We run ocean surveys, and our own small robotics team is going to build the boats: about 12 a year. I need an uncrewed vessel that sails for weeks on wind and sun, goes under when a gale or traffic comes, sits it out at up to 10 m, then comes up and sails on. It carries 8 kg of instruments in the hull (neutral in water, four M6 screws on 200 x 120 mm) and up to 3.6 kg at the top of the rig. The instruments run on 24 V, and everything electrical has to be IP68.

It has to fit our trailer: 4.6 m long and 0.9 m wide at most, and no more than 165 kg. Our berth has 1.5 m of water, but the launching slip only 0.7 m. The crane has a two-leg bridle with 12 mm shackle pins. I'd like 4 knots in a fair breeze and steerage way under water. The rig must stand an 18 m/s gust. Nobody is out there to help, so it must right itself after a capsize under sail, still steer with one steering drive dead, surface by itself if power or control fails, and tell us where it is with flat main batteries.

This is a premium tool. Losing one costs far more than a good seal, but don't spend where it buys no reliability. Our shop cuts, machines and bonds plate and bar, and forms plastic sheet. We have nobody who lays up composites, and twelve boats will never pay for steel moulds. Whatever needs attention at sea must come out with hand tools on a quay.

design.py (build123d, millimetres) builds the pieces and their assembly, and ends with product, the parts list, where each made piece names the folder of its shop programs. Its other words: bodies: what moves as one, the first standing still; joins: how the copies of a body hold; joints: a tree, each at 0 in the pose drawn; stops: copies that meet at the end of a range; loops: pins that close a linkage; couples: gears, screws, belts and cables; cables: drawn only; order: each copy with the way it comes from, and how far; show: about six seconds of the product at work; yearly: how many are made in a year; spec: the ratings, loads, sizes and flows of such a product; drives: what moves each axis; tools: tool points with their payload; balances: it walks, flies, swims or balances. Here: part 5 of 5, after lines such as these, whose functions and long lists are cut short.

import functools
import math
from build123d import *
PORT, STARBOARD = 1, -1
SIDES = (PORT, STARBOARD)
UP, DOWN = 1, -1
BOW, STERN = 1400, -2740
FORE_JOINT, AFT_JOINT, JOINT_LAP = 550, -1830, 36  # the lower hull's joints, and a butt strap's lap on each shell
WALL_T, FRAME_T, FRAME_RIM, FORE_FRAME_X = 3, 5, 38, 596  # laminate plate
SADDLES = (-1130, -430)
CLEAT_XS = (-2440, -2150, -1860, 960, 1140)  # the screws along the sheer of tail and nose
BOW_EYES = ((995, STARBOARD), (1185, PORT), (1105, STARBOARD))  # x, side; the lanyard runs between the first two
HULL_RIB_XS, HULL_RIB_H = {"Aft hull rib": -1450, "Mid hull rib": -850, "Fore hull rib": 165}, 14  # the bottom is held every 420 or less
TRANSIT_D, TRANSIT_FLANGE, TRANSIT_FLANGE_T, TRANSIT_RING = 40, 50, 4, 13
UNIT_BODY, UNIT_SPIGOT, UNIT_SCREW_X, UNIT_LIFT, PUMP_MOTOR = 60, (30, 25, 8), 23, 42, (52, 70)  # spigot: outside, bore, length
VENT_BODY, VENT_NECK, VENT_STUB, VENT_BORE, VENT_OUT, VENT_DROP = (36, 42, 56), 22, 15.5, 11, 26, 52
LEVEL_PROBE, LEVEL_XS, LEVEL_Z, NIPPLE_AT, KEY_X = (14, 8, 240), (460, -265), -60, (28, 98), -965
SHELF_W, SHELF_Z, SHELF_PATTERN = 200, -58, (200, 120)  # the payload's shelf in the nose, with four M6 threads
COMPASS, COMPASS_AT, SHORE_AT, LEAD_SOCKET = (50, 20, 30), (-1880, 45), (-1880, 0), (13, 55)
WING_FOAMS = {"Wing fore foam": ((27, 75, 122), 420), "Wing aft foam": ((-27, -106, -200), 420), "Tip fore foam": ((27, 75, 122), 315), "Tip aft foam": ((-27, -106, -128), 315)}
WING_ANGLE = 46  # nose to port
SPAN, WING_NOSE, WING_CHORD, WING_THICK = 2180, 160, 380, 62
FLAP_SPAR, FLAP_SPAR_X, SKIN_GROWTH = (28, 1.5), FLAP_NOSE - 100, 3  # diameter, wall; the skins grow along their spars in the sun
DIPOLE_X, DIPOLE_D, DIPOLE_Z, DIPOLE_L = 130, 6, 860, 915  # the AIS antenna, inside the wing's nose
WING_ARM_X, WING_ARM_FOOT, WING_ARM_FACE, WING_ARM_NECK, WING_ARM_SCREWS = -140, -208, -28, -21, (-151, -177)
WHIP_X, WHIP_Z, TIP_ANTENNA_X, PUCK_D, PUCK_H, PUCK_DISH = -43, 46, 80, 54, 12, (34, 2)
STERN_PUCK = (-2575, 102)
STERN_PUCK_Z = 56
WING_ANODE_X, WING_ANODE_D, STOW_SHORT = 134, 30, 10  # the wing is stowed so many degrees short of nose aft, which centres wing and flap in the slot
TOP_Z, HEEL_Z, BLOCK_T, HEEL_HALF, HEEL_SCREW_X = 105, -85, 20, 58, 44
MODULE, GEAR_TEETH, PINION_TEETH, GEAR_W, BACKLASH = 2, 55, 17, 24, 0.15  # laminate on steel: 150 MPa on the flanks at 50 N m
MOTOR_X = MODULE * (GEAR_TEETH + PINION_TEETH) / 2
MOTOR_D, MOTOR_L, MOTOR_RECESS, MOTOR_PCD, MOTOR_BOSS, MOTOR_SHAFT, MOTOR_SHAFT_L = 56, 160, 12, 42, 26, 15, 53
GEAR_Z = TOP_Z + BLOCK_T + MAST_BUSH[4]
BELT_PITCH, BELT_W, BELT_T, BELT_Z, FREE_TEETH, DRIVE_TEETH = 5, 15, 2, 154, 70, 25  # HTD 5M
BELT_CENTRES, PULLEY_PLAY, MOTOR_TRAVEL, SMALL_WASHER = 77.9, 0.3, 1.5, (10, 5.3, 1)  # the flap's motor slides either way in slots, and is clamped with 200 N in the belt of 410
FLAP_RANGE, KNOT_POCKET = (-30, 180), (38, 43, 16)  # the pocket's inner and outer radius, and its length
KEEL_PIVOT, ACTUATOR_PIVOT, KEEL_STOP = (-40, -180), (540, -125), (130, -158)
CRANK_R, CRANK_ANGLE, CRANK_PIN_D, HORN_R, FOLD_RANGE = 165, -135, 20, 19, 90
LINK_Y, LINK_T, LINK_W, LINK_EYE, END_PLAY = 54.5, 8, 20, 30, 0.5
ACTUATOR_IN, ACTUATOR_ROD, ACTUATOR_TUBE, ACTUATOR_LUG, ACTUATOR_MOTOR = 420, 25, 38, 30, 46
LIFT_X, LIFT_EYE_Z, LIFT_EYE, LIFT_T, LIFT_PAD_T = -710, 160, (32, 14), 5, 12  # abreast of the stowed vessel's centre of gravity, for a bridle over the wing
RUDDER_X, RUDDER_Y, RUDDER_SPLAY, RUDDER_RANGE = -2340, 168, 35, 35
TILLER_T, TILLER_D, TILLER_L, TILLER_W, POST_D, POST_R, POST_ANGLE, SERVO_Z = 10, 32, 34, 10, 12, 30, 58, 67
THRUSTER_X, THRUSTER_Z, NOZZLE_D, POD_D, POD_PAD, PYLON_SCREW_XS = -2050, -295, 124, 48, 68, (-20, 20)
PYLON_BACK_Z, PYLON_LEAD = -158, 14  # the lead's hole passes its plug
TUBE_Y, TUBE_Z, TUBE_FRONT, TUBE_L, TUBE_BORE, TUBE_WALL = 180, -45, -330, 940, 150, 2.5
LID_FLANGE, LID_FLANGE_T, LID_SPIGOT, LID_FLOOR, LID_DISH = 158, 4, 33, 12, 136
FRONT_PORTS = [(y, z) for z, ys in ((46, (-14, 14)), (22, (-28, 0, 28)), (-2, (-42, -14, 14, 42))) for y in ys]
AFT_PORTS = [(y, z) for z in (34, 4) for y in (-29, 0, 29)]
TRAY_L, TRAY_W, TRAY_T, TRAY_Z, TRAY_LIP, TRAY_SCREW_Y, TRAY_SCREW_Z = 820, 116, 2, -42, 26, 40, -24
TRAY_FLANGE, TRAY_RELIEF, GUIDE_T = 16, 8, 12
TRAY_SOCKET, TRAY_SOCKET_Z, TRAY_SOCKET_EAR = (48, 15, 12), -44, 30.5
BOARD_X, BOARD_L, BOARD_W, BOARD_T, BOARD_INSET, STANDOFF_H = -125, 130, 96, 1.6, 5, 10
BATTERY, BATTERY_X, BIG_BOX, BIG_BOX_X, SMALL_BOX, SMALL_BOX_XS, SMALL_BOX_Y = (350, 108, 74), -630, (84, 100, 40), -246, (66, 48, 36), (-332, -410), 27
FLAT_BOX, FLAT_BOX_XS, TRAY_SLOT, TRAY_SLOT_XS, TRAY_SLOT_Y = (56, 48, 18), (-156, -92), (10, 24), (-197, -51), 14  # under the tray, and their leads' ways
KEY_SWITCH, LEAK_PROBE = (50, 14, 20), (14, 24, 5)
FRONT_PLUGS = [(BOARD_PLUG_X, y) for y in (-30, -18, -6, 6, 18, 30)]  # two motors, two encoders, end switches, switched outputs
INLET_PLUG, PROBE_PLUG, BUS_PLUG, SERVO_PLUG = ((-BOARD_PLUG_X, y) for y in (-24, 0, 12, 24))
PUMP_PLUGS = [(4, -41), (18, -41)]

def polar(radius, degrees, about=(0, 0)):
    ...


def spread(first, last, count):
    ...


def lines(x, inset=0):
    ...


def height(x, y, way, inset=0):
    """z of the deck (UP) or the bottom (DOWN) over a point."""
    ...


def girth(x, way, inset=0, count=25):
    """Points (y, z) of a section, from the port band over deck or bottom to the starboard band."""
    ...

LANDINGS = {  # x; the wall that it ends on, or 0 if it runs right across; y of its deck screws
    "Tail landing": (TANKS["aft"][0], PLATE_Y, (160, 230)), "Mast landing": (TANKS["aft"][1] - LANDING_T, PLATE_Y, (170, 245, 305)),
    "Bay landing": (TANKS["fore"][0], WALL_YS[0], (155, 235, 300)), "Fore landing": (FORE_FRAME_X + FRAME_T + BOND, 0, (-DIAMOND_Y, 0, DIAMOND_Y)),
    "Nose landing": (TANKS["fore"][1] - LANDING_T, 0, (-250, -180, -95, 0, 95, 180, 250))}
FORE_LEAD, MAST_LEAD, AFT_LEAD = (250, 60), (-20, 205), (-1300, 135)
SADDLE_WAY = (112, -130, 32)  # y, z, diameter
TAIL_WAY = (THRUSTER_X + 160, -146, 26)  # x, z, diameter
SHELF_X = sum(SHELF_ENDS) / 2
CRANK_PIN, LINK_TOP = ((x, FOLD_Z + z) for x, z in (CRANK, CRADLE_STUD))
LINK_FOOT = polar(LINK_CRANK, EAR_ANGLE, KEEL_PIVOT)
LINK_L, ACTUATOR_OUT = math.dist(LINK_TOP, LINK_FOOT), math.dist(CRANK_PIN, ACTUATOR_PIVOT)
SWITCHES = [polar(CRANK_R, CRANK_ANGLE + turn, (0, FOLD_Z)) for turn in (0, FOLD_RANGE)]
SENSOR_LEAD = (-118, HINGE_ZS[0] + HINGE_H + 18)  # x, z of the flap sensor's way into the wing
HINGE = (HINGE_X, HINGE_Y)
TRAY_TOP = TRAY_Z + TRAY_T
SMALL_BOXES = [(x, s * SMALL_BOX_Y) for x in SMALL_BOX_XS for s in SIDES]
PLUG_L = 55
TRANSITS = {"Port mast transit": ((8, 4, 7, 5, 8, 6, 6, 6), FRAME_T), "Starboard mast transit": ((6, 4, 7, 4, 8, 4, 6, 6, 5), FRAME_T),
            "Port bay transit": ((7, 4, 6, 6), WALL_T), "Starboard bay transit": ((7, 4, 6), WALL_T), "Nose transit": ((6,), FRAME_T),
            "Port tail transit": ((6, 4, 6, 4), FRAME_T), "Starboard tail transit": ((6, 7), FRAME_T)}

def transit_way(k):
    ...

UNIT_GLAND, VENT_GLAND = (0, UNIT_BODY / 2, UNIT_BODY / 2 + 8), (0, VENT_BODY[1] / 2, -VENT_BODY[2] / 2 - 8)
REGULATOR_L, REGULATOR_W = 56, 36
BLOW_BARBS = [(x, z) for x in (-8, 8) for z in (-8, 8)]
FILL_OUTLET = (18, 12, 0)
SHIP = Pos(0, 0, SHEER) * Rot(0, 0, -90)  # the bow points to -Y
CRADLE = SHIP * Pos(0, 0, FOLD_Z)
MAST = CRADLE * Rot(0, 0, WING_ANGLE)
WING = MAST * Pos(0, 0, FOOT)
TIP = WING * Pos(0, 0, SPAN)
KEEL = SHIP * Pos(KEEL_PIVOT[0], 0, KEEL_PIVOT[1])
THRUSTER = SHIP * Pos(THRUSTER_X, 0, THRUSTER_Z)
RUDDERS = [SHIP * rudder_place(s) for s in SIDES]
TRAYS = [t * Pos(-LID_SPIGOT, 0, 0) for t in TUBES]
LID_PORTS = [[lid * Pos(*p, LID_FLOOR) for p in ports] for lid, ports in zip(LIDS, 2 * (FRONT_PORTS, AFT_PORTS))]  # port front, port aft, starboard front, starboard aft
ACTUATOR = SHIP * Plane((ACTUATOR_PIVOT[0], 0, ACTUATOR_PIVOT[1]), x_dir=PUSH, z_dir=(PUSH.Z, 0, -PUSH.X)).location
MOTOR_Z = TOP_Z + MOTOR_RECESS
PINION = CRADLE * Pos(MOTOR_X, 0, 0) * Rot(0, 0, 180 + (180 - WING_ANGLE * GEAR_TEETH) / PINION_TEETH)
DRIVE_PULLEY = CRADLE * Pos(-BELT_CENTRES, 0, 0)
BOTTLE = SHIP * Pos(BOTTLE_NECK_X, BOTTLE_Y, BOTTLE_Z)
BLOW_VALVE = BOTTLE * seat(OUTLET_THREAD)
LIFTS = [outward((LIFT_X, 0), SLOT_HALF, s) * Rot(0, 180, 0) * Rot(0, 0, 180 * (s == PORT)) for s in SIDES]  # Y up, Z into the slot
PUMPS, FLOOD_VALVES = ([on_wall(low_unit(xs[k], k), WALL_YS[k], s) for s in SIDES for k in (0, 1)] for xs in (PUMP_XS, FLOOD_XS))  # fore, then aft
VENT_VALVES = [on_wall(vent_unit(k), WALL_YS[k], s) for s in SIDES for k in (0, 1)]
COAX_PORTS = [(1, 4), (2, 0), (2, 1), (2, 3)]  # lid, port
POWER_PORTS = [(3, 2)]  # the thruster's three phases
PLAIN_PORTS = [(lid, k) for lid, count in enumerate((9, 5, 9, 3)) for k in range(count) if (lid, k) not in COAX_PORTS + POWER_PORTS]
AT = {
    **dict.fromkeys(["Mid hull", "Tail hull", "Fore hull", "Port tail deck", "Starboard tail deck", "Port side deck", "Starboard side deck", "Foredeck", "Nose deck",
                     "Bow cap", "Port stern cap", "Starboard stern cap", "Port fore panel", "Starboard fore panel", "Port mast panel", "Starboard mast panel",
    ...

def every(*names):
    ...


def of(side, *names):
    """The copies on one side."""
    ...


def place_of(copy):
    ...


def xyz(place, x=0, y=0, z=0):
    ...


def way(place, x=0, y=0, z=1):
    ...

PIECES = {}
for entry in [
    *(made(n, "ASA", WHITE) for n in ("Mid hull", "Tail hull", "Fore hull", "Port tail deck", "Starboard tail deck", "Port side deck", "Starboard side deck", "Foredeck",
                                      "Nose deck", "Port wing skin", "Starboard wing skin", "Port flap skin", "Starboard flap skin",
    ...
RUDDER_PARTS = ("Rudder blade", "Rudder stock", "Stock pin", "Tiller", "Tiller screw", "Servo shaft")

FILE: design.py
BODIES = {
    "hull": ["Mid hull-1"],
    "cradle": every("Cradle cheek", "Cradle top", "Cradle heel", "Top screw", "Heel screw", "Mast bush", "Gear motor", "Motor screw", "Timing belt", "Drive guard", "Guard screw",
                    "Encoder reader", "Reader screw", "Crank pin", "Crank set screw", "Rod spacer", "Trunnion", "Trunnion screw", "Tension washer", "Tension screw")
              + every("Link stud", "Stud washer", "Link clip")[::2] + ["Anode-3", "Anode screw-3"],
    "wing": every("Spar", "Grommet", "Root rib", "Wing rib", "Tip rib", "Port wing skin", "Starboard wing skin", "Wing insert", "Hinge plate", "Wing arm", "Wing arm screw", "Hinge bush",
                  "Flap sensor", "Wing gear", "Gear screw", "Mast collar", "Collar screw", "Encoder ring", "Cable loop", "Masthead base", "Masthead screw", "Masthead glass",
                  "Masthead cap", "Camera", "Navigation light", "Wind sensor", "Whip antenna", "AIS antenna", "Wing nose tube", *WING_FOAMS, "Wing anode", "Wing anode screw")
            + ["Flat antenna-1"],
    "flap": every("Port flap skin", "Starboard flap skin", "Flap root rib", "Flap rib", "Flap tip rib", "Flap insert", "Flap arm", "Flap arm screw", "Hinge pin", "Hinge set screw",
                  "Flap magnet", "Flap pulley", "Pulley screw", "Flap spar", "Flap nose rod", "Flap foam"),
    "free pulley": ["Free pulley-1"],
    "wing pinion": ["Wing pinion-1", "Gear motor shaft-1", "Hub set screw-1"],
    "drive pulley": ["Drive pulley-1", "Gear motor shaft-2", "Hub set screw-2"],
    "keel": every("Keel blade", "Keel boss", "Keel ear", "Keel screw", "Shear pin", "Keel fairing", "Keel cuff", "Port bulb", "Starboard bulb", "Bulb bolt")
            + every("Pivot bush")[2:] + every("Link stud", "Stud washer", "Link clip")[1::2] + ["Anode-4", "Anode screw-4"],
    "port link": of(PORT, "Fold link", "Link bush"), "starboard link": of(STARBOARD, "Fold link", "Link bush"),
    "actuator": every("Actuator housing", "Lug bush"), "actuator rod": every("Actuator rod", "Eye bush"),
    "port rudder": of(PORT, *RUDDER_PARTS), "starboard rudder": of(STARBOARD, *RUDDER_PARTS),
    "propeller": ["Propeller-1"],
}


def hull_at(x):
    return "Tail hull-1" if x < AFT_JOINT else "Mid hull-1" if x < FORE_JOINT else "Fore hull-1"


def joined(kind, first, second):
    """Each of the first to the second, or pair by pair."""
    return [[a, b, kind] for a, b in zip(first, second if isinstance(second, list) else [second] * len(first))]


def twice(names):
    return [n for n in names for _ in range(2)]


WING_BONES = every("Root rib", "Wing rib", "Tip rib", "Wing insert")
FLAP_BONES = every("Flap root rib", "Flap rib", "Flap tip rib", "Flap insert")
# Every screw, stud and set screw in metal is set with thread locker. Catalogue bushes come oversize for their H7 seats; drawn at size
HALF_FRAMES = ("Joint frame", "Aft saddle", "Fore saddle")
HATCHES, SEALS = every("Port side deck", "Starboard side deck", "Foredeck"), every("Port deck seal", "Starboard deck seal", "Foredeck seal")
CARLINS = every("Port carlin", "Starboard carlin")
FORE_RAILS, AFT_RAILS = (every(f"Port {span} rail", f"Starboard {span} rail") for span in ("fore", "aft"))
JOINS = [  # the hull is bonded with a toughened methacrylate, which fills the wedges under logs and landings
    *joined("glue", every(*HALF_FRAMES, "Tail frame", "Mast frame", "Slot wall", "Bay wall", "Fore butt strap", "Aft butt strap") + FORE_RAILS + AFT_RAILS, "Mid hull-1"),
    *joined("glue", every("Rudder frame", "Stern frame", "Tail wall", "Port trunk", "Starboard trunk", "Pylon pad", "Aft butt strap"), "Tail hull-1"),
    *joined("glue", 2 * every("Rudder frame"), every("Port trunk", "Starboard trunk", "Tail wall")), *joined("glue", every("Tail wall"), "Pylon pad-1"),
    *joined("glue", 2 * every("Tail frame"), every("Joint frame", "Tail wall")),
    *joined("glue", every("Fore frame", "Nose frame", "Bow frame", "Centre wall", "Fore butt strap") + FORE_RAILS, "Fore hull-1"),
    *(j for s, wall in zip(SIDES, every("Slot wall")) for j in joined("glue", of(s, *HALF_FRAMES, "Mast frame", "Lifting pad", "Slot log", "Tail landing", "Mast landing") + ["Slot floor-1"], wall)),
    *(j for s, wall in zip(SIDES, every("Bay wall")) for j in joined("glue", of(s, "Mast frame", "Bay rail", "Fore foam", "Bay log", "Bay post", "Bay cleat", "Bay landing") + ["Fore frame-1"], wall)),
    *joined("glue", every(*HULL_RIB_XS, "Slot log", "Bay log", "Tail landing", "Mast landing", "Bay landing"), "Mid hull-1"),
    *joined("glue", every("Fore landing", "Nose landing"), "Fore hull-1"), *joined("glue", every("Bay post"), "Fore frame-1"),
    *joined("glue", 2 * (AFT_RAILS + CARLINS), 2 * every("Tail landing") + 2 * every("Mast landing")),
    *joined("glue", FORE_RAILS + every("Bay rail") + FORE_RAILS, 2 * every("Bay landing") + 2 * every("Nose landing")), *joined("glue", every("Bay rail"), "Fore frame-1"),
    *joined("glue", every("Fore landing", "Nose landing"), "Centre wall-1"), *joined("glue", every("Nose frame", "Bow frame"), "Payload shelf-1"),
    *joined("glue", every("Tail hull", "Fore hull"), "Mid hull-1"), *joined("glue", every("Tail wall"), "Slot floor-1"),
    *joined("glue", every("Sheer cleat"), [hull_at(x) for x in (*CLEAT_XS, *CLEAT_XS, *(x for x, _ in BOW_EYES))]), *joined("glue", every("Carlin cleat"), twice(every("Tail wall"))),
    *joined("glue", CARLINS, every("Slot wall")), *joined("glue", every("Strap lug"), [c for s in SIDES for c in of(s, "Aft saddle", "Fore saddle")]),
    *joined("glue", every(*LANDINGS), every("Joint frame", "Mast frame", "Mast frame", "Fore frame", "Nose frame")),
    # The hatches are only screwed. Every screw that passes a compartment's wall or deck is set in a sealing paste that doesn't harden
    *joined("glue", SEALS, HATCHES), *joined("snap", every("Vent grommet"), ["Foredeck-1", HATCHES[0], "Foredeck-1", HATCHES[1]]),
    *joined("glue", every("Level probe"), [c for s in SIDES for c in of(s, "Bay wall", "Slot wall")]),
    *joined("glue", every(*TRANSITS), every("Mast frame", "Bay wall", "Nose frame", "Joint frame")),
    *joined("glue", every("Nose foam"), "Nose frame-1"),
    *joined("glue", every("Lead socket", "Thruster socket", "Compass"), ["Payload shelf-1", "Tail wall-1", "Tail wall-2", "Tail wall-1"]),
    *joined("glue", every("Port fore panel", "Starboard fore panel", "Port mast panel", "Starboard mast panel"), "Foredeck-1"),
    *joined("glue", every("Port aft panel", "Starboard aft panel"), every("Port side deck", "Starboard side deck")),
    *joined("glue", every("Flat antenna"), every("Tip rib", "Port stern cap")), ["Slot cover-1", "Slot wall-1", "glue"], ["Key switch-1", "Port aft rail-1", "glue"],
    *joined("glue", every("Leak probe"), every("Tray")),
    ["Root rib-1", "Spar-1", "glue"], *joined("glue", every("Flap root rib") + every("Flap insert")[:2], "Flap spar-1"), *joined("glue", every("Wing rib")[1:], "AIS antenna-1"),
    *(j for skin in every("Port wing skin", "Starboard wing skin") for j in joined("glue", WING_BONES + ["Wing nose tube-1"], skin)),
    *(j for skin in every("Port flap skin", "Starboard flap skin") for j in joined("glue", FLAP_BONES + ["Flap nose rod-1"], skin)),
    *joined("glue", every(*WING_FOAMS), "Port wing skin-1"), *joined("glue", every("Flap foam"), "Port flap skin-1"),
    *joined("glue", every("Port wing skin", "Port flap skin"), every("Starboard wing skin", "Starboard flap skin")),
    *joined("glue", every("Masthead base", "Masthead cap", "Whip antenna"), "Masthead glass-1"),
    *joined("glue", every("Camera", "Navigation light", "Flap magnet", "Flap sensor", "Encoder ring"), ["Masthead base-1", "Masthead cap-1", "Hinge pin-1", "Wing arm-2", "Mast collar-1"]),
    *joined("glue", every("Keel fairing", "Keel cuff"), "Keel blade-1"), *joined("glue", every("Rudder blade"), every("Rudder stock")),
    *joined("press", every("Stock pin"), every("Rudder stock")), *joined("press", 2 * every("Shear pin"), every("Keel boss", "Keel ear")),
    *joined("press", every("Mast bush", "Pivot bush", "Hinge bush"), every("Cradle top", "Cradle heel", "Side plate", "Keel boss", "Wing arm")),
    *joined("press", every("Link bush", "Stock bush"), twice(every("Fold link", "Port trunk", "Starboard trunk"))),
    *joined("press", every("Eye bush", "Lug bush"), every("Actuator rod", "Actuator housing")), *joined("crimp", every("Rivet nut"), "Bow cap-1"),
    *joined("press", every("Standoff"), twice(twice(every("Tray")))),
    *joined("tie", 3 * every("Tube strap"), twice(every("Top foam", "Pressure tube")) + every("Strap lug")),
    *joined("tie", 2 * every("Bottle strap"), twice(["Air bottle-1", "Side plate-1"])),
]


def hinge(name, on, moves, place, axis, **more):
    return {"name": name, "type": "hinge", "on": on, "moves": moves, "at": xyz(place), "axis": list(axis), **more}


def side_view(point, y=0):
    return SHIP * Pos(point[0], y, point[1])


def aboard(x, y, z):
    """A move in ship coordinates."""
    return way(SHIP, x, y, z)


AHEAD, ASTERN, TO_PORT, TO_STARBOARD, ABOVE, BELOW = aboard(1, 0, 0), aboard(-1, 0, 0), aboard(0, 1, 0), aboard(0, -1, 0), aboard(0, 0, 1), aboard(0, 0, -1)
X, Y, Z = (1, 0, 0), (0, 1, 0), (0, 0, 1)  # a piece's own axes
STOWED = {"wing": 180 - STOW_SHORT - WING_ANGLE, "flap": 180}
LINK_MID = LINK_Y + LINK_T / 2
JOINTS = [
    hinge("fold", "hull", "cradle", CRADLE, TO_STARBOARD, range=[0, FOLD_RANGE], after=STOWED),
    hinge("wing", "cradle", "wing", MAST, Z, range=[-180 - WING_ANGLE, 180 - WING_ANGLE]),
    hinge("flap", "wing", "flap", WING * Pos(*HINGE, 0), Z, range=list(FLAP_RANGE)),
    hinge("keel", "hull", "keel", KEEL, TO_PORT, range=[0, FOLD_RANGE], after=STOWED),
    *(hinge(f"{n} link", "cradle", f"{n} link", side_view(LINK_TOP, s * LINK_MID), TO_PORT) for n, s in (("port", PORT), ("starboard", STARBOARD))),
    hinge("actuator swing", "hull", "actuator", ACTUATOR, TO_PORT),
    {"name": "stroke", "type": "slide", "on": "actuator", "moves": "actuator rod", "at": xyz(ACTUATOR), "axis": way(ACTUATOR, *X),
     "range": [math.floor(math.dist(SWITCHES[1], ACTUATOR_PIVOT) - ACTUATOR_OUT), 0], "after": STOWED},
    hinge("wing pinion", "cradle", "wing pinion", PINION * Pos(0, 0, GEAR_Z), Z),
    hinge("free pulley", "wing", "free pulley", MAST * Pos(0, 0, BELT_Z), Z),
    hinge("drive pulley", "cradle", "drive pulley", DRIVE_PULLEY * Pos(0, 0, BELT_Z), Z),
    *(hinge(f"{n} rudder", "hull", f"{n} rudder", r, way(r), range=[-RUDDER_RANGE, RUDDER_RANGE]) for n, r in zip(("port", "starboard"), RUDDERS)),
    hinge("propeller", "hull", "propeller", THRUSTER, AHEAD),
]


# ---- Cables and hoses

def on(body, place, *points):
    return [(body, xyz(place, *p)) for p in points]


def ship(*points, side=PORT):
    return on("hull", SHIP, *((x, side * y, z) for x, y, z in points))


def cable(d, *runs, finish="black rubber"):
    points = [p for run in runs for p in run]
    headings = [Vector(b[1]) - Vector(a[1]) for a, b in zip(points, points[1:])]
    ways = [(a.normalized() + b.normalized()).normalized() for a, b in zip(headings[:1] + headings, headings + headings[-1:])]
    return {"d": d, "finish": finish, "through": [[body, at, [round(v, 3) for v in w]] for (body, at), w in zip(points, ways)]}


def plug(lid, k, on_by=25):
    return on("hull", LID_PORTS[lid][k], (0, 0, PLUG_L), (0, 0, PLUG_L + on_by))


def gate(name, k):
    """Out of a compartment through the transit's hole k."""
    wall = TRANSITS[name][1]
    return on("hull", AT[name][0], *((*transit_way(k), z) for z in (TRANSIT_FLANGE_T + 18, TRANSIT_FLANGE_T, -wall, -wall - 10)))


def named(side):
    return "Port" if side == PORT else "Starboard"


def forward(side, port, k):
    """From a front connector through the mast frame, into the gallery between side plate and bay wall."""
    return plug(0 if side == PORT else 2, port, 20) + gate(f"{named(side)} mast transit", k)


def astern(side, port, k):
    """From an aft connector, under the foam and through the joint frame."""
    return plug(1 if side == PORT else 3, port) + ship(*((x, 175 + 10 * k, -66) for x in (-1375, -1700)), side=side) + gate(f"{named(side)} tail transit", k)


def gallery(k, side):
    return ship((-80, 112, 4 * k - 118), (-25, 104 + 3 * k, -30), side=side)


def into_bay(k, side=STARBOARD):
    """Through the side plate's window, with slack for the fold."""
    z = 45 + 5 * k
    return ship((40 + 9 * k, 110, z - 6), (65 + 9 * k, 87, z), (115, 66, z - 30), side=side)


def bay_gate(side, k):
    """From the gallery into a fore compartment."""
    return gate(f"{named(side)} bay transit", k)[::-1]


def gland(place, at, way=1):
    return on("hull", place, (at[0], at[1], at[2] + way * 14), at)


def up_the_spar(k, x, y, top, side=STARBOARD):
    """From the slack loop round the mast's heel, up the spar at (x, y)."""
    return (on("cradle", CRADLE, (90 + 2 * k, side * (30 - 2 * k), -90), (55, side * (26 - 3 * k), -116), (15 + x, side * (16 - 2 * k), -113), (x, y, -92), (x, y, -70))
            + on("wing", WING, *((x, y, z) for z in (0, 30, top - 30, top))))


def ends(place, way):
    """Into a lead socket, along its X."""
    d, length = LEAD_SOCKET
    return on("hull", place, *((way * (length / 2 + out), d / 2 + 2, 0) for out in (18, 0)))


def under_panel(at, side):
    z = height(*at, UP)
    return ship((*at, z), (*at, z - 14), side=side)


def air_tube(k, *runs):
    return cable(6, on("hull", BLOW_VALVE, (*BLOW_BARBS[k], 54), (*BLOW_BARBS[k], 66)), *runs, finish="blue plastic")


GALLERY_SPLICE = (-70, 108, -112)


def ballast_leads(side):
    """To pump, flood valve, vent valve and level probe of both compartments, from a moulded splice in each."""
    n, fore, aft = 0 if side == PORT else 2, ship((70, 215, -70), side=side), ship((-255, 190, -135), side=side)
    under = ship((-340, 120, -132), (SADDLES[1], *SADDLE_WAY[:2]), (-500, 108, -118), side=side)
    probes = [on("hull", p, *((0, LEVEL_PROBE[1] / 2 + out, -50) for out in (16, 0))) for p in AT["Level probe"][n:n + 2]]
    return [cable(4, fore, ship((200, 225, -90), (420, 200, -108), side=side), probes[0]), cable(4, aft, probes[1]),
            cable(7, forward(side, 7, 2), ship(GALLERY_SPLICE, side=side)), cable(7, ship(GALLERY_SPLICE, (-15, 104, -95), side=side), bay_gate(side, 0), fore),
            cable(4, fore, gland(PUMPS[n], UNIT_GLAND)), cable(4, fore, gland(FLOOD_VALVES[n], UNIT_GLAND)), cable(4, fore, gland(VENT_VALVES[n], VENT_GLAND, -1)),
            cable(7, plug(n, 8, 20), aft), cable(4, aft, ship((-220, 190, -50), (-200, 120, 25), side=side), gland(VENT_VALVES[n + 1], VENT_GLAND, -1)),
            cable(4, aft, under, gland(PUMPS[n + 1], UNIT_GLAND)), cable(4, aft, under, ship((-600, 104, -112), (-720, 108, -114), side=side), gland(FLOOD_VALVES[n + 1], UNIT_GLAND))]


def wire(tray, a, b, d=3, finish="red plastic"):
    """Over the tray, from one terminal to another."""
    top = max(a[2], b[2]) + 16
    return cable(d, on("hull", TRAYS[tray], a, (*a[:2], a[2] + 6), ((a[0] + b[0]) / 2, (a[1] + b[1]) / 2, top), (*b[:2], b[2] + 6), b), finish=finish)


def tray_wires(tray):
    board_z, small_z = TRAY_Z + STANDOFF_H + BOARD_T + 8, TRAY_TOP + SMALL_BOX[2]
    pack = (BATTERY_X + BATTERY[0] / 2 - 12, -8, TRAY_TOP + BATTERY[2])
    boxes = [(*p, small_z) for p in SMALL_BOXES]
    contactor, computer = boxes[3], (BIG_BOX_X, 0, TRAY_TOP + BIG_BOX[2])
    inlet, probe, bus, servo, fore_pump, aft_pump = ((BOARD_X + x, y, board_z) for x, y in (INLET_PLUG, PROBE_PLUG, BUS_PLUG, SERVO_PLUG, *PUMP_PLUGS))
    motor_1, motor_2, encoder_1, encoder_2, switches, outputs = ((BOARD_X + x, y, board_z) for x, y in FRONT_PLUGS)
    diode, reserve = ((x, TRAY_SLOT_Y, 4) for x in TRAY_SLOT_XS)  # the leads of the boxes under the tray; in front beacon or watchdog
    wires = [cable(5, on("hull", TRAYS[tray], top, (*top[:2], TRAY_Z + 4), (x + math.copysign(FLAT_BOX[0] / 2, top[0] - x), TRAY_SLOT_Y, TRAY_Z - FLAT_BOX[2] + 6)))
             for top, x in zip((diode, reserve), FLAT_BOX_XS)]
    wires += [wire(tray, a, b, 5) for a, b in ((pack, contactor), (contactor, diode), (diode, inlet))]
    wires += [wire(tray, a, b) for a, b in ((boxes[2], pack), (diode, boxes[2]), (diode, boxes[1]), (diode, computer), (diode, reserve))]
    wires += [wire(tray, a, computer, finish="grey plastic") for a in (bus, *boxes[:2])]
    wires.append(cable(2, on("hull", TRAYS[tray], (-30, 0, TRAY_TOP + LEAK_PROBE[2]), (-38, 0, -12), (-70, 0, 0), (probe[0] + 15, 0, 0), probe), finish="grey plastic"))
    link = [diode, contactor, bus, computer]
    if tray:  # in front whip, tip patch, wing motor, AIS antenna, flap motor, angle sensors, link, fore and aft ballast; aft rudder, panel, thruster, depth sensor
        front = [[computer], [computer], [motor_1], [boxes[1]], [motor_2], [encoder_1, encoder_2], link, [fore_pump, outputs, bus, reserve], [aft_pump, outputs, bus]]
        aft = [servo, boxes[2], boxes[0], probe]
        wires += [wire(tray, diode, boxes[0], 5), *(wire(tray, a, b, finish="grey plastic") for a, b in ((servo, boxes[0]), (bus, reserve), (outputs, reserve)))]
    else:  # in front key, masthead, actuator, panels, end switches, payload, link, fore and aft ballast; aft rudder, panel, compass, shore, stern patch
        front = [[contactor], [outputs, computer], [motor_1, encoder_1], [boxes[0]], [switches], [diode, computer], link, [fore_pump, outputs, bus], [aft_pump, outputs, bus]]
        aft = [servo, boxes[2], bus, diode, reserve]
        wires += [wire(tray, boxes[0], pack), wire(tray, reserve, boxes[1], finish="grey plastic")]

    def along(start, y, end):
        over = [(at, 0.6 * y, 44) for at in spread(start, end[0] + math.copysign(35, start - end[0]), 5)] if abs(end[0] - start) > 70 else []
        return *over, (*end[:2], end[2] + 20), end

    wires += [cable(3, on("hull", TRAYS[tray], (-2, y, z), (-14, y, z + 2), *along(-35, y, end))) for (y, z), tails in zip(FRONT_PORTS, front) for end in tails]
    cap, guide = 2 * LID_SPIGOT - TUBE_L, -TRAY_L - GUIDE_T
    for k, ((y, z), end) in enumerate(zip(AFT_PORTS, aft)):  # the aft connectors' tails end in one plug, with a loop that lets the cap out by 120
        pin, top = 8 * k - 16, TRAY_SOCKET_Z + TRAY_SOCKET[1] / 2
        loop = [(cap + 10, *polar(52 - 3 * k, a)) for a in (100, 160, 220, 270, 320, 20)]
        wires.append(cable(3, on("hull", TRAYS[tray], (cap + 2, -y, z), (cap + 8, -y, z + 2), *loop, (cap + 16, pin, top + 22), (guide - 1.5 * TRAY_SOCKET[2], pin, top))))
        wires.append(cable(3, on("hull", TRAYS[tray], (guide - 6, pin, top), (guide - 6, pin, 8), (guide + 6, pin, 30), *along(guide + 30, pin, end))))
    return wires

# Rails: a 25 V bus on each tray, from its pack (20 A fuse) through its contactor and an ideal diode, so that no pack charges the other; the tie between
#   the buses is limited to 8 A. A magnet held to the port sheer, clear of wing and flap, throws the key switch, which drops both contactors and so cuts every drive.
# 5 V, 0.5 A from each board's regulator feeds its controller, encoders and probes. Three chargers (foredeck, port, starboard; 4 A each) feed their own tray's pack.
# Shore supply, 30 V 8 A: from its socket through a diode and a 10 A fuse, which leave the socket dead, to the port and the starboard charger, key on or off.
# Each board: bridge 1 (40 milliohm, held to 3.9 A, its current read by the controller), bridge 2 (held to 1.1 A by its resistor), two pump outputs (1.5 A each),
#   and switched outputs for its side's flood valves (0.4 A), its vent valves (0.4 A) and one more.
# Port board: bridge 1 fold actuator (3.5 A, 3.8 at its peak); navigation light; servo output port rudder (1 A); inputs for the actuator's encoder, the leak probe
#   and both end switches, from which the encoder counts the last 5 degrees. The compass hangs on its CAN plug.
# Starboard board: bridge 1 wing motor (cut at 2.5 A), bridge 2 flap motor; blow valve (0.1 A), which the reserve watchdog also feeds; servo outputs for the
#   starboard rudder and the thruster's controller; inputs for mast encoder, flap sensor, depth sensor and leak probe.
# Thruster: 11 A from the starboard bus; each phase has a 20 A contact of its own in tray plug, power connector and in-line socket. The tray plugs' other
#   power contacts carry the aft panels' pairs and the shore pair.
# The four level probes and the bottle's pressure sender hang on the CAN pair of the ballast leads.
# Masthead cable, 8 cores to the mission computer: supply 2, light 1, wind data 1, the camera's Ethernet 4. Payload lead: supply 2, Ethernet 4, serial 2.
# Whip and tip patch reach the radio unit, the dipole the AIS, and the stern patch the satellite beacon, each by its own 50 ohm lead and coaxial connector.
#   The beacon gives the inertial unit its fix; on its own cell it reports the position with the wing stowed and the packs flat.
# Link cable: bus 2, shore 1, CAN 2, single-pair Ethernet 2, the key's line. Screws and worms lock themselves, so no brake is fed.
# Each board's CAN pair passes a TVS array at its plug. Its plugs are JST: VH 3 for the inlet, VH 2 for motors, XH 2 for pumps, XH 5 for the switched outputs,
#   XH 4 for 24 V with signals, PH 4 for 5 V sensors and PH 5 for programming, so that no lead fits a socket with other supply pins.
# Both boards are alike, so each has spare plugs. The moulded splices and the panels' in-line plugs aren't drawn
MOTOR_LEAD_Z = MOTOR_Z - MOTOR_L - 7
SWITCH_SPLICE, SENSOR_SPLICE = ship((-75, 122, -100)), ship((-25, 110, -30), side=STARBOARD)
LINK_WAY = [(-117, 104, -145), (-122, 87, -166), (-133, 45, -152)]  # behind the side plates, and over the folded keel
PAYLOAD_SOCKET, SHORE_SOCKET, THRUSTER_SOCKET = AT["Lead socket"] + AT["Thruster socket"]


def lanyard(d, first, last, count):
    """Points of the cord that lies across the nose deck, between two angles round it from the port sheer."""
    (aft, _), (fore, _), points = *BOW_EYES[:2], []
    for angle in spread(first, last, count):
        x = (fore + aft) / 2 + (fore - aft) / 2 * girth(aft, UP, count=181)[round(angle)][0] / lines(aft)[0]
        points.append((x, *girth(x, UP, -d / 2 - 0.6, 181)[round(angle)]))
    return ship(*points)


CABLES = [
    cable(8, forward(PORT, 2, 0), ship((-60, 108, -100), (10, 100, -55), (45, 68, -42), (160, 45, -40)), on("actuator", ACTUATOR, (240, 0, ACTUATOR_MOTOR), (190, 0, ACTUATOR_MOTOR))),
    cable(4, forward(PORT, 4, 1), SWITCH_SPLICE),
    *(cable(4, SWITCH_SPLICE, ship((x + math.copysign(22, -x), 128, z - 8)), on("hull", p, (0, 0, 70), (0, 0, 60))) for p, (x, z) in zip(AT["End switch"], SWITCHES)),
    cable(5, forward(PORT, 3, 3), gallery(0, PORT), ship((110, 112, 100), (190, 87, 124)), under_panel(FORE_LEAD, PORT)[::-1]),
    *(cable(4, under_panel(MAST_LEAD, s), ship((-10, 200, 0), side=s), bay_gate(s, 1)[::-1], ship((60, 112, 0), (130, 116, 100), (200, 87, 124), side=s), under_panel(FORE_LEAD, s)[::-1]) for s in SIDES),
    cable(4, under_panel(FORE_LEAD, PORT), ship((250, 0, 112)), under_panel(FORE_LEAD, STARBOARD)[::-1]),
    cable(8, forward(PORT, 6, 4), ship(*LINK_WAY, (-135, 0, -146)), ship(*LINK_WAY[::-1], side=STARBOARD), forward(STARBOARD, 6, 4)[::-1]),
    cable(4, plug(0, 0), ship((-240, 205, 15), (-285, 280, 12), (-430, 296, 2), (-850, 300, 0)), on("hull", AT["Key switch"][0], (KEY_SWITCH[0] / 2 + 20, 0, 0), (KEY_SWITCH[0] / 2, 0, 0))),
    cable(6, forward(PORT, 5, 5), ship((-70, 104, -105), (-15, 102, -75)), bay_gate(PORT, 3), ship((120, 225, -60), (FORE_FRAME_X, 200, -60), (780, 90, 10)), gate("Nose transit", 0), ends(PAYLOAD_SOCKET, -1)),
    cable(6, forward(STARBOARD, 2, 0), gallery(0, STARBOARD), into_bay(0), on("cradle", CRADLE, (122, -25, -56), (110, 0, MOTOR_LEAD_Z), (MOTOR_X + 14, 0, MOTOR_LEAD_Z))),
    cable(6, forward(STARBOARD, 4, 6), gallery(1, STARBOARD), into_bay(1), on("cradle", CRADLE, (95, -30, -58), (40, -29, -55), (0, -31, -54), (-28, -20, -52), (14 - BELT_CENTRES, 0, MOTOR_LEAD_Z))),
    cable(5, forward(STARBOARD, 5, 8), gallery(2, STARBOARD)[:1], SENSOR_SPLICE),
    cable(4, SENSOR_SPLICE, into_bay(2), on("cradle", CRADLE, (100, -20, -80), (75, 0, -92), (HEEL_HALF - 2, 0, -92))),
    cable(3, SENSOR_SPLICE, into_bay(3), up_the_spar(0, -10, 0, SENSOR_LEAD[1]),
          on("wing", WING, (-6, 0, SENSOR_LEAD[1] + 22), (-16, 0, SENSOR_LEAD[1] + 40), (-22, 0, SENSOR_LEAD[1] + 40), (-30, 0, SENSOR_LEAD[1] + 40), (-100, 0, SENSOR_LEAD[1] + 8), (SENSOR_LEAD[0], -17, SENSOR_LEAD[1]),
             (-135, -27, SENSOR_LEAD[1] - 6), (-185, -24.5, SENSOR_LEAD[1] - 13), (WING_ARM_FOOT, -24.5, SENSOR_LEAD[1] - 13))),
    cable(6, forward(PORT, 1, 6), gallery(2, PORT), into_bay(2, PORT), up_the_spar(0, 0, 0, SPAN - 60, PORT), on("wing", WING, (0, 0, SPAN + 20))),
    cable(4, forward(STARBOARD, 0, 1), gallery(3, STARBOARD), into_bay(4), up_the_spar(1, 0, -10, SPAN - 150),
          on("wing", TIP, (-4, -9, -110), (-8, -3, -66), (-17, 0, -55), (-28, 0, -55), (-44, 0, -52), (-62, 0, -25), (-62, 0, 2), (WHIP_X - 3, 0, 18), (WHIP_X, 0, WHIP_Z - 18)), finish="white plastic"),
    cable(4, forward(STARBOARD, 1, 3), gallery(4, STARBOARD), into_bay(5), up_the_spar(2, 0, 10, SPAN - 165),
          on("wing", TIP, (4, 9, -125), (8, 3, -81), (17, 0, -70), (28, 0, -70), (50, 0, -68), (TIP_ANTENNA_X, 0, -30), (TIP_ANTENNA_X, 0, 0))),
    cable(4, forward(STARBOARD, 3, 5), gallery(5, STARBOARD), into_bay(6), up_the_spar(3, 10, 0, DIPOLE_Z - 100),
          on("wing", WING, (7, 0, DIPOLE_Z - 62), (17, 0, DIPOLE_Z - 45), (28, 0, DIPOLE_Z - 45), (100, 0, DIPOLE_Z - 43), (DIPOLE_X, 0, DIPOLE_Z - 16), (DIPOLE_X, 0, DIPOLE_Z))),
    cable(3, on("wing", AT["Camera"][0], (0, 0, 80), (0, 0, 100)), on("wing", AT["Wind sensor"][0], (0, 0, -16)), finish="red plastic"),
    cable(2, on("wing", AT["Camera"][0], (10, 0, 80)), on("wing", AT["Navigation light"][0], (10, 0, -30)), finish="red plastic"),
    *(cable(6, astern(s, 0, 0), ship((-1950, 215, -20), (-2185, 204, -10), (-2212, 175, -22), side=s), on("hull", r, (125, 0, SERVO_Z + 17), (98, 0, SERVO_Z + 17))) for s, r in zip(SIDES, RUDDERS)),
    *(cable(5, plug(lid, 1), ship((-1345, 160, 30), side=s), under_panel(AFT_LEAD, s)[::-1]) for lid, s in zip((1, 3), SIDES)),
    cable(4, astern(PORT, 2, 1), ship((-1830, 140, 20)), on("hull", AT["Compass"][0], (COMPASS[0] / 2 + 14, 4, 0), (COMPASS[0] / 2, 0, 0))),
    cable(6, astern(PORT, 3, 2), ship((-1815, 140, -25)), ends(SHORE_SOCKET, 1)),
    cable(4, astern(PORT, 4, 3), ship((-1950, 215, -35), (-2180, 205, -20), (-2340, 180, 12), (-2450, 130, -25), (-2514, 108, -40), (-2565, 102, -15), (*STERN_PUCK, 25), (*STERN_PUCK, STERN_PUCK_Z))),
    cable(7, astern(STARBOARD, 2, 1), ship((-1850, 150, -115), (TAIL_WAY[0] + 4, 105, TAIL_WAY[1]), (TAIL_WAY[0] - 4, 76, TAIL_WAY[1]), side=STARBOARD), ends(THRUSTER_SOCKET, 1)),
    cable(7, ends(THRUSTER_SOCKET, -1)[::-1], ship((THRUSTER_X + 14, 35, -135), (THRUSTER_X + 2, 6, -140), *((THRUSTER_X, 0, z) for z in spread(PYLON_BACK_Z, THRUSTER_Z + POD_PAD, 6)), side=STARBOARD)),
    *tray_wires(0), *tray_wires(1),
    # Under sail the compartments (260 l) are dry and the sheer stands about 65 over the water. The hull and the keel right the vessel with 200 N m
    # at 30 degrees (155 with the masthead's payload); above 9 m/s the wing is eased to keep to that heel, and in a gale the vessel dives.
    # The foam in wing and flap rights it from any angle, with that payload too. Stowed, it is righted by flooding the compartments.
    # To dive, flood and vent valves open and the compartments fill; thruster and rudders then hold the vessel, 1 kg light, at its depth.
    # To rise, the vents shut and the blow valve lets 30 l of air into the four, twice as much aft as forward, which drives water out by the flood valves.
    # With the decks clear the vents open, the flood valves shut, and the pumps empty the compartments in 3 minutes, until the level probes are dry.
    # The blow valve is shut at rest. The reserve watchdog is armed for each dive: if the power or the controller fails, or a leak probe is wet, it opens
    # the valve once, for 5 minutes: 210 l drive the water out by the flood valves' reliefs, and lift the stern antenna 80 clear of the sea.
    # No dive begins with under 150 bar, half of the bottle's 540 l.
    *ballast_leads(PORT), *ballast_leads(STARBOARD),
    cable(4, ship(GALLERY_SPLICE, (-20, 100, -40), (130, 108, 0), (215, 100, 10), (228, 70, 15), side=STARBOARD), on("hull", BLOW_VALVE, (36, 0, 22), (22, 0, 22))),
    cable(4, ship(GALLERY_SPLICE, (-20, 99, -32), (130, 108, 8), (215, 101, 24), (226, 70, 42), (222, 25, 70), side=STARBOARD), gland(BOTTLE, (-16, 0, REGULATOR_W / 2))),
    cable(6, on("hull", AT["Filling nipple"][0], FILL_OUTLET, (40, *FILL_OUTLET[1:])), ship((120, -68, 98), (146, -40, 84), (136, 10, 58)),
          on("hull", BOTTLE, *((-REGULATOR_L - out, 13, 13) for out in (34, 14))), finish="dark grey plastic"),  # the filling hose, 300 bar
    *(air_tube(k, ship(*lead), ship((215, 105, 5 - 14 * aft), (130, 116, -20 - 14 * aft), side=s), *tail) for k, (s, aft, lead, tail) in enumerate(
        (s, aft, [(205, -76, 20 - 10 * aft)] if s == STARBOARD else [(200, -62, 85 + 8 * aft), (195, 20, 90 + 8 * aft), (205, 80, 60 - 10 * aft)],
         [ship((-20, 100, -45), (-80, 104, -115), side=s), gate(f"{named(s)} mast transit", 7)[::-1], ship((-215, 115, -110), side=s)] if aft else
         [ship((55, 104, -55), side=s), bay_gate(s, 2), ship((20, 190, -60), side=s)]) for s in SIDES for aft in (0, 1))),
    # A bow lanyard lies across the nose deck from eye to eye, with two knots and a splice.
    cable(4, on("hull", AT["Deck eye"][5], (0, 0, 13)), lanyard(4, 9, 171, 28), on("hull", AT["Deck eye"][4], (0, 0, 13)), finish="dark grey fabric"),
    *(cable(d, lanyard(d, first, last, 3), finish="dark grey fabric") for d, first, last in ((10, 115, 117), (10, 81, 83), (9, 48, 56))),
]


# ---- Order of assembly

def put(names, direction=None, travel=0, **more):
    step = {"put": [names] if isinstance(names, str) else list(names), **more}
    return {**step, "from": list(direction), "travel": travel} if direction else step


def slid(names, travel, axis=(0, 0, 1)):
    """Each comes in along an axis of its own; those that come the same way make one step."""
    ways = {}
    for name in names:
        ways.setdefault(tuple(way(place_of(name), *axis)), []).append(name)
    return [put(group, direction, travel) for direction, group in ways.items()]


def group(name, steps, direction=None, travel=0, **more):
    return [{"group": name, "steps": steps}, put("@" + name, direction, travel, **more)]


def one_by_one(names, direction, travel):
    return [put(name, direction, travel) for name in names]


WING_PORT, WING_STARBOARD = way(WING, 0, 1, 0), way(WING, 0, -1, 0)


def rudder_steps(side):
    axis, trunk = way(RUDDERS[side == STARBOARD]), "Port trunk-1" if side == PORT else "Starboard trunk-1"
    blade = [put(of(side, "Rudder blade")), put(of(side, "Rudder stock"), axis, 130), *slid(of(side, "Stock pin"), 30)]
    return [put(trunk, axis, 40), *slid(of(side, "Stock bush"), 20), *group(f"rudder {side}", blade, [-v for v in axis], 100), put(of(side, "Tiller"), axis, 25),
            put(of(side, "Rudder servo", "Servo shaft"), axis, 25), *slid(of(side, "Servo screw", "Tiller screw"), 45)]


def keel_side(side):
    stud, clip, link = of(side, "Link stud")[1], of(side, "Link clip")[1], of(side, "Fold link")
    steps = [put(of(side, "Keel ear")), *slid(of(side, "Stud washer")[1:], 10), *slid([stud], 15),
             *group(f"link {side}", [put(link), *slid(of(side, "Link bush"), 12)], aboard(0, -side, 0), 20), *slid([clip], 22, (-1, 0, 0))]
    return [put(of(side, "Keel boss"), aboard(0, side, 0), 20), *slid(of(side, "Keel screw"), 75), *group(f"ear {side}", steps, aboard(0, side, 0), 30), *slid(of(side, "Shear pin"), 30),
            *slid(of(side, "Link clip")[:1], 22, (-1, 0, 0)), *slid([every("Pivot bush")[2 + (side == STARBOARD)]], 15)]


def pressure_hull(side):
    k = 1 if side == PORT else 2
    loads = [f"Battery-{k}", *(["Mission computer-1", "Solar charger-1", "Solar charger-2", "Inertial unit-1"] if side == PORT
                               else ["Radio unit-1", "Solar charger-3", "Thruster controller-1", "AIS tracker-1"]), f"Contactor-{k}", f"Leak probe-{k}"]
    rings, screws, anodes = of(side, "O-ring"), of(side, "Tray screw", "Guide screw"), of(side, "Cap anode")
    fittings = list(zip(every("Connector", "Coax connector", "Power connector"), PLAIN_PORTS + COAX_PORTS + POWER_PORTS))
    front, aft = ([name for name, (lid, _) in fittings if lid == n] for n in (2 * k - 2, 2 * k - 1))
    tray = [put(f"Tray-{k}"), put(of(side, "Standoff"), BELOW, 12), put([f"Ideal diode-{k}", "Satellite beacon-1" if side == PORT else "Reserve watchdog-1"], BELOW, 20),
            *slid(of(side, "Flat box screw"), 10), put(f"End cap-{k}", AHEAD, 20), put(f"Tray guide-{k}", ASTERN, 20), *slid(screws, 14),
            put(of(side, "Tray socket", "Tray plug"), ASTERN, 20), *slid(of(side, "Socket screw"), 14),
            put(rings[:2], in_place="opened"), *slid(front + anodes[:1], 20), put([*loads, f"Drive board-{k}"], ABOVE, 80), *slid(of(side, "Module screw", "Board screw"), 10)]
    lid = [put(f"Aft end cap-{k}"), put(rings[2:], in_place="opened"), *slid(aft + anodes[1:] + (["Vent plug-1"] if side == PORT else ["Depth sensor-1", "Vent plug-2", "Vent plug-3"]), 20)]
    steps = [put(f"Pressure tube-{k}"), *group(f"tray {k}", tray, AHEAD, TUBE_L), *group(f"aft cap {k}", lid, ASTERN, 40), *slid(of(side, "End cap screw"), 12)]
    return group(f"pressure hull {k}", steps, ABOVE, 300)


def wall_steps(side, k):
    """A bay wall (0) or a slot wall (1), fitted out on the bench; the aft vent valve waits for the frame screws behind it."""
    out, screws = aboard(0, side, 0), of(side, "Unit screw")[6 * k:6 + 4 * k]
    units = [of(side, n)[k] for n in ("Ballast pump", "Flood valve", "Vent valve")[:3 - k]]
    steps = [put(of(side, ("Bay wall", "Slot wall")[k])), put(units, out, 15), *slid(screws, 16)]
    bonded = of(side, "Lifting pad") if k else of(side, "Fore foam", "Bay post") + [f"{named(side)} bay transit-1"]
    steps.append(put(bonded + [of(side, "Level probe")[k]], out, 15))
    return group(f"wall {side} {k}", steps, ABOVE, 400)


def hatch(k, grommets, *moves):
    """A deck with its seal and grommets, which comes off the same way for service."""
    steps = [put(HATCHES[k]), put(SEALS[k], BELOW, 160), *slid(grommets, 10)]
    return group(f"hatch {k}", steps, path=[aboard(*move) for move in moves])


def side_steps(side):
    k = 1 if side == PORT else 2
    steps = [put(f"Side plate-{k}"), *slid([f"Pivot bush-{k}", f"Anode-{k}"], 15), *slid([f"Anode screw-{k}"], 20)]
    return group(f"side {side}", steps + ([] if side == PORT else slid(every("Filling nipple"), 12, Y)), aboard(0, side, 0), 20)


FOLD_MODULE = [
    put("Cradle heel-1"), *slid(["Mast bush-2"], 25), put("Encoder reader-1", BELOW, 20), *slid(every("Reader screw"), 22),
    *(step for s in SIDES for step in group(f"cheek {s}", [put(of(s, "Cradle cheek")), *slid(of(s, "Trunnion"), 12), *slid(of(s, "Trunnion screw"), 30)], aboard(0, s, 0), 20)),
    *slid(every("Heel screw"), 30),
    *group("cradle top", [put("Cradle top-1"), *slid(["Mast bush-1"], 25), *(put([f"Gear motor-{k}", f"Gear motor shaft-{k}"], BELOW, 60) for k in (1, 2)),
                          *slid(every("Tension washer"), 5), *slid(every("Motor screw", "Tension screw"), 20)], ABOVE, 200),
    *slid(every("Top screw"), 30), put("Wing pinion-1", ABOVE, 40), *slid(["Hub set screw-1"], 10), *slid(every("Stud washer")[::2], 10), *slid(every("Link stud")[::2], 15),
    *group("actuator", [put(["Actuator housing-1", "Actuator rod-1"]), put(every("Lug bush", "Eye bush"), TO_PORT, 45)], BELOW, 80),
    put(every("Rod spacer"), BELOW, 60), put("Crank pin-1", TO_PORT, 115), *slid(every("Crank set screw"), 12),
    *group("keel fin", [put("Keel blade-1"), *one_by_one(every("Keel fairing"), BELOW, 1150), put("Keel cuff-1", BELOW, 110)], BELOW, 100),
    *keel_side(PORT), *keel_side(STARBOARD), put("Keel shaft-1", TO_PORT, 190), put("Tie bar-1", TO_PORT, 120), put("Tie bar-2", TO_PORT, 120),
    *slid(every("Lug spacer"), 80), *slid(every("Anode")[2:], 10), *slid(every("Anode screw")[2:], 20),
    *side_steps(PORT), *side_steps(STARBOARD),
    *slid(every("Shaft washer"), 10), *slid(every("Shaft screw", "Tie screw"), 30), *slid(every("End switch"), 45), *slid(every("Switch nut"), 28),
    *slid(every("Frame bracket"), 20, Y), *slid(every("Bracket screw"), 16),
]
FLAP_STEPS = [
    put("Flap spar-1"), *one_by_one(every("Flap rib"), ABOVE, SPAN), put(every("Flap insert"), way(WING, *X), 20), put("Flap root rib-1", BELOW, 20),
    put("Port flap skin-1", WING_PORT, 50), put(every("Flap tip rib", "Flap nose rod", "Flap foam"), WING_STARBOARD, 50), put("Starboard flap skin-1", WING_STARBOARD, 50), put(every("Flap arm"), WING_STARBOARD, 20),
    *slid(every("Flap arm screw"), 32), put("Flap pulley-1", BELOW, 20), *slid(every("Pulley screw"), 25),
]
WING_STEPS = [
    put("Spar-1"), *one_by_one(every("Root rib", "Wing rib", "AIS antenna", "Tip rib"), ABOVE, SPAN), *slid(every("Grommet"), 12),
    put("Port wing skin-1", WING_PORT, 50), put(every("Wing insert", "Wing nose tube", *WING_FOAMS), WING_STARBOARD, 70),
    put("Starboard wing skin-1", WING_STARBOARD, 50), put(every("Hinge plate"), WING_STARBOARD, 10), put(every("Wing arm"), WING_STARBOARD, 20),
    *slid(every("Wing arm screw"), 32), *slid(every("Hinge bush"), 12), *group("flap", FLAP_STEPS, way(WING, -0.6, 0.8, 0), 80),
    put(every("Hinge pin"), ABOVE, 105), *slid(every("Hinge set screw"), 8), put("Flap magnet-1", ABOVE, 10), put("Flap sensor-1", ABOVE, 15),
    put(["Masthead base-1", "Flat antenna-1"], ABOVE, 20), *slid(every("Masthead screw"), 22), put("Camera-1", ABOVE, 20), put("Masthead glass-1", ABOVE, 130),
    *group("masthead cap", [put("Masthead cap-1"), put("Navigation light-1", BELOW, 20), put("Wind sensor-1", ABOVE, 20)], ABOVE, 50),
    put("Whip antenna-1", way(WING, -1, 0, 0), 20), put("Free pulley-1", BELOW, 300), put("Timing belt-1", in_place="threaded"),
    put("Wing gear-1", BELOW, 300), *slid(every("Gear screw"), 80), put("Wing anode-1", BELOW, 10), *slid(every("Wing anode screw"), 20),
]
ORDER = [
    put("Mid hull-1"), put("Tail hull-1", ASTERN, 30), put("Fore hull-1", AHEAD, 30),
    put(every("Fore butt strap", "Aft butt strap"), ABOVE, 260),
    put(every("Stern frame", "Rudder frame", "Tail frame"), ABOVE, 260), put(every(*HALF_FRAMES, "Mast frame", "Fore frame", "Nose frame", "Bow frame"), ABOVE, 260),
    put(every(*LANDINGS, *HULL_RIB_XS), ABOVE, 400), put(every("Slot log", "Bay log"), ABOVE, 400),
    *(put(every(*names), path=[aboard(out, 0, 0), aboard(0, 0, 400)]) for names, out in (
        (("Port mast transit", "Starboard mast transit", "Nose transit"), -30), (("Port tail transit", "Starboard tail transit"), 30))),
    put(every("Strap lug")[::2], AHEAD, 30), put(every("Strap lug")[1::2], ASTERN, 30),
    *group("bow", [put("Bow cap-1"), put(every("Rivet nut"), ASTERN, 15)], AHEAD, 30),
    put(every("Port stern cap", "Starboard stern cap"), ASTERN, 30), *slid(every("Bow screw", "Stern screw"), 24),
    put("Stern fitting-1", ABOVE, 80), *slid(every("Fitting screw"), 18), put("Flat antenna-2", ABOVE, 20),
    *rudder_steps(PORT), *rudder_steps(STARBOARD),
    put("Pylon pad-1", ABOVE, 40), put("Thruster pylon-1", BELOW, 40), put(["Thruster pod-1", "Propeller-1"], BELOW, 40), *slid(every("Pylon screw"), 85),
    *(step for s in SIDES for k in (0, 1) for step in wall_steps(s, k)), put(every("Tail wall", "Centre wall", "Payload shelf"), ABOVE, 320),
    put(every("Lead socket", "Thruster socket", "Compass"), ABOVE, 280), put("Slot floor-1", path=[aboard(5, 0, 0), aboard(0, 0, 360)]),
    put("Slot cover-1", TO_STARBOARD, 10), *slid(every("Lifting plate"), 10), *slid(every("Lifting screw"), 18),
    put(every("Sheer cleat", "Carlin cleat", "Bay rail", "Bay cleat") + FORE_RAILS + AFT_RAILS + CARLINS, ABOVE, 150), put("Key switch-1", ABOVE, 90),
    *group("fold module", FOLD_MODULE, ABOVE, 1600), put(every("Bracket shim"), ABOVE, 170), *slid(every("Washer"), 20), *slid(every("Frame screw"), 36),
    *(step for s in SIDES for step in (put(of(s, "Vent valve")[1], aboard(0, s, 0), 30), *slid(of(s, "Unit screw")[-2:], 16))),
    *one_by_one(every("Port bulb", "Starboard bulb"), BELOW, 120), *slid(every("Bulb bolt"), 100),
    put(every("Nose foam"), ABOVE, 380), *pressure_hull(PORT), *pressure_hull(STARBOARD), put(every("Top foam"), ABOVE, 140),
    *group("wing", WING_STEPS, ABOVE, 300),
    *group("collar", [put("Mast collar-1"), put("Encoder ring-1", BELOW, 10), *slid(every("Collar screw"), 12)], path=[aboard(0, 0, -12), aboard(160, 0, 0), aboard(0, 0, 220)]),
    *group("air", [put("Air bottle-1"), put("Regulator-1", ASTERN, 20), *slid(every("Blow valve"), 12)], ABOVE, 180),
    put(every("Bottle strap", "Tube strap"), in_place="threaded"),
    put("Drive pulley-1", ABOVE, 40), *slid(["Hub set screw-2"], 10), put("Cable loop-1", in_place="wound"),
    *slid(every("Drive guard"), 120, X), *slid(every("Guard screw"), 12),
    *hatch(2, every("Vent grommet")[::2], (0, 0, 14), (10, 0, 0), (0, 0, 11), (1500, 0, 0)), put("Nose deck-1", ABOVE, 120),
    *(step for k in (0, 1) for step in hatch(k, [f"Vent grommet-{2 * k + 2}"], (0, 0, 35), (-500, 0, 0), (0, 0, 150))), put(every("Port tail deck", "Starboard tail deck"), ABOVE, 130),
    *slid(every("Deck screw", "Deck eye"), 16),
    *(put(every(f"{n} fore panel", f"{n} mast panel", f"{n} aft panel"), path=[aboard(0, 0, 30), aboard(0, s * 400, 0)]) for n, s in (("Port", PORT), ("Starboard", STARBOARD))),
]

product = {
    "name": "S10 autonomous sailing and diving vessel",
    "yearly": 12,
    "pieces": PIECES,
    "bodies": BODIES,
    "joins": JOINS,
    "joints": JOINTS,
    "loops": [*({"between": [f"{n} link", "keel"], "at": xyz(side_view(LINK_FOOT, s * LINK_MID)), "axis": TO_PORT} for n, s in (("port", PORT), ("starboard", STARBOARD))),
              {"between": ["actuator rod", "cradle"], "at": xyz(side_view(CRANK_PIN)), "axis": TO_PORT}],
    "couples": [{"follows": "wing pinion", "drive": "wing", "ratio": -GEAR_TEETH / PINION_TEETH, "between": ["Wing pinion-1", "Wing gear-1"]},
                {"follows": "free pulley", "drive": "flap", "between": ["Free pulley-1", "Flap pulley-1"], "belt": "Cable loop-1"},
                {"follows": "drive pulley", "drive": "free pulley", "between": ["Drive pulley-1", "Free pulley-1"], "belt": "Timing belt-1"}],
    "stops": [{"joint": "keel", "at": 0, "between": ["Keel blade-1", "Tie bar-2"]}],
    "drives": [
        {"joint": "fold", "by": ["Actuator housing-1", "Actuator rod-1"], "rated": 500, "peak": 570, "speed": 1.5, "brake": True},  # on an arm of 100 at the least
        {"joint": "wing", "by": ["Gear motor-1", "Gear motor shaft-1"], "rated": 50, "peak": 75, "speed": 15, "brake": True},  # 16 N m and 8 rpm through 55:17
        {"joint": "flap", "by": ["Gear motor-2", "Gear motor shaft-2"], "rated": 20, "peak": 30, "speed": 15, "brake": True, "with": "wing"},  # 1.1 A at the most, through 70:25
        *({"joint": f"{n} rudder", "by": of(s, "Rudder servo", "Servo shaft"), "rated": 10, "peak": 15, "speed": 30} for n, s in (("port", PORT), ("starboard", STARBOARD))),
        {"joint": "propeller", "by": ["Thruster pod-1", "Propeller-1"], "rated": 0.65, "peak": 0.8, "speed": 18000}],
    "tools": [{"on": "Masthead base-1", "at": xyz(TIP), "payload_kg": 3.6},
              {"on": "Payload shelf-1", "at": xyz(SHIP, SHELF_X, 0, SHELF_Z + FRAME_T), "payload_kg": 8}],  # an estimate; the payload is neutral in water
    "balances": True,  # it swims, righted by its ballast keel, and is not meant to stand ashore
    "cables": CABLES,
    "order": ORDER,
    "show": [{"move": {"wing": -90, "flap": 25, "port rudder": 30, "starboard rudder": 30}, "seconds": 1.5},
             {"move": {**STOWED, "port rudder": -30, "starboard rudder": -30}, "seconds": 2},
             {"move": {"fold": FOLD_RANGE, "port rudder": 0, "starboard rudder": 0}, "seconds": 2},
             {"move": {"propeller": 1440}, "seconds": 1, "steady": True},
             {"move": {"fold": 0}, "seconds": 1.5}],
    "spec": {"size": [None, BOW - STERN, None], "grams": 146000, "volts": 24, "ip": 68,
             "flows": [{"of": "water", "bar": 0.03, "in": xyz(flood, 0, 2 - UNIT_SPIGOT[2], 0), "out": xyz(vent, 0, VENT_OUT, VENT_DROP - 2), "bore": 8}
                       for flood, vent in zip(FLOOD_VALVES, VENT_VALVES)],
             "loads": [{"on": "Spar-1", "newtons": 500, "way": WING_PORT, "at": xyz(WING, 0, 0, SPAN / 2)},  # lift at 18 m/s
                       {"on": "Flap spar-1", "newtons": 200, "way": WING_PORT, "at": xyz(WING, FLAP_SPAR_X, 0, SPAN / 2)},  # the flap's share
                       *({"on": f"Lifting plate-{k + 1}", "newtons": 3075, "way": ABOVE, "at": xyz(p, 0, LIFT_EYE_Z, LIFT_T / 2)} for k, p in enumerate(LIFTS)),  # hoisted at 1.5 g with full compartments
                       *({"in": hull, "bar": 1.5} for hull in every("Pressure tube"))]},  # the sea presses from outside, 1.5 times as hard as at 10 m
}
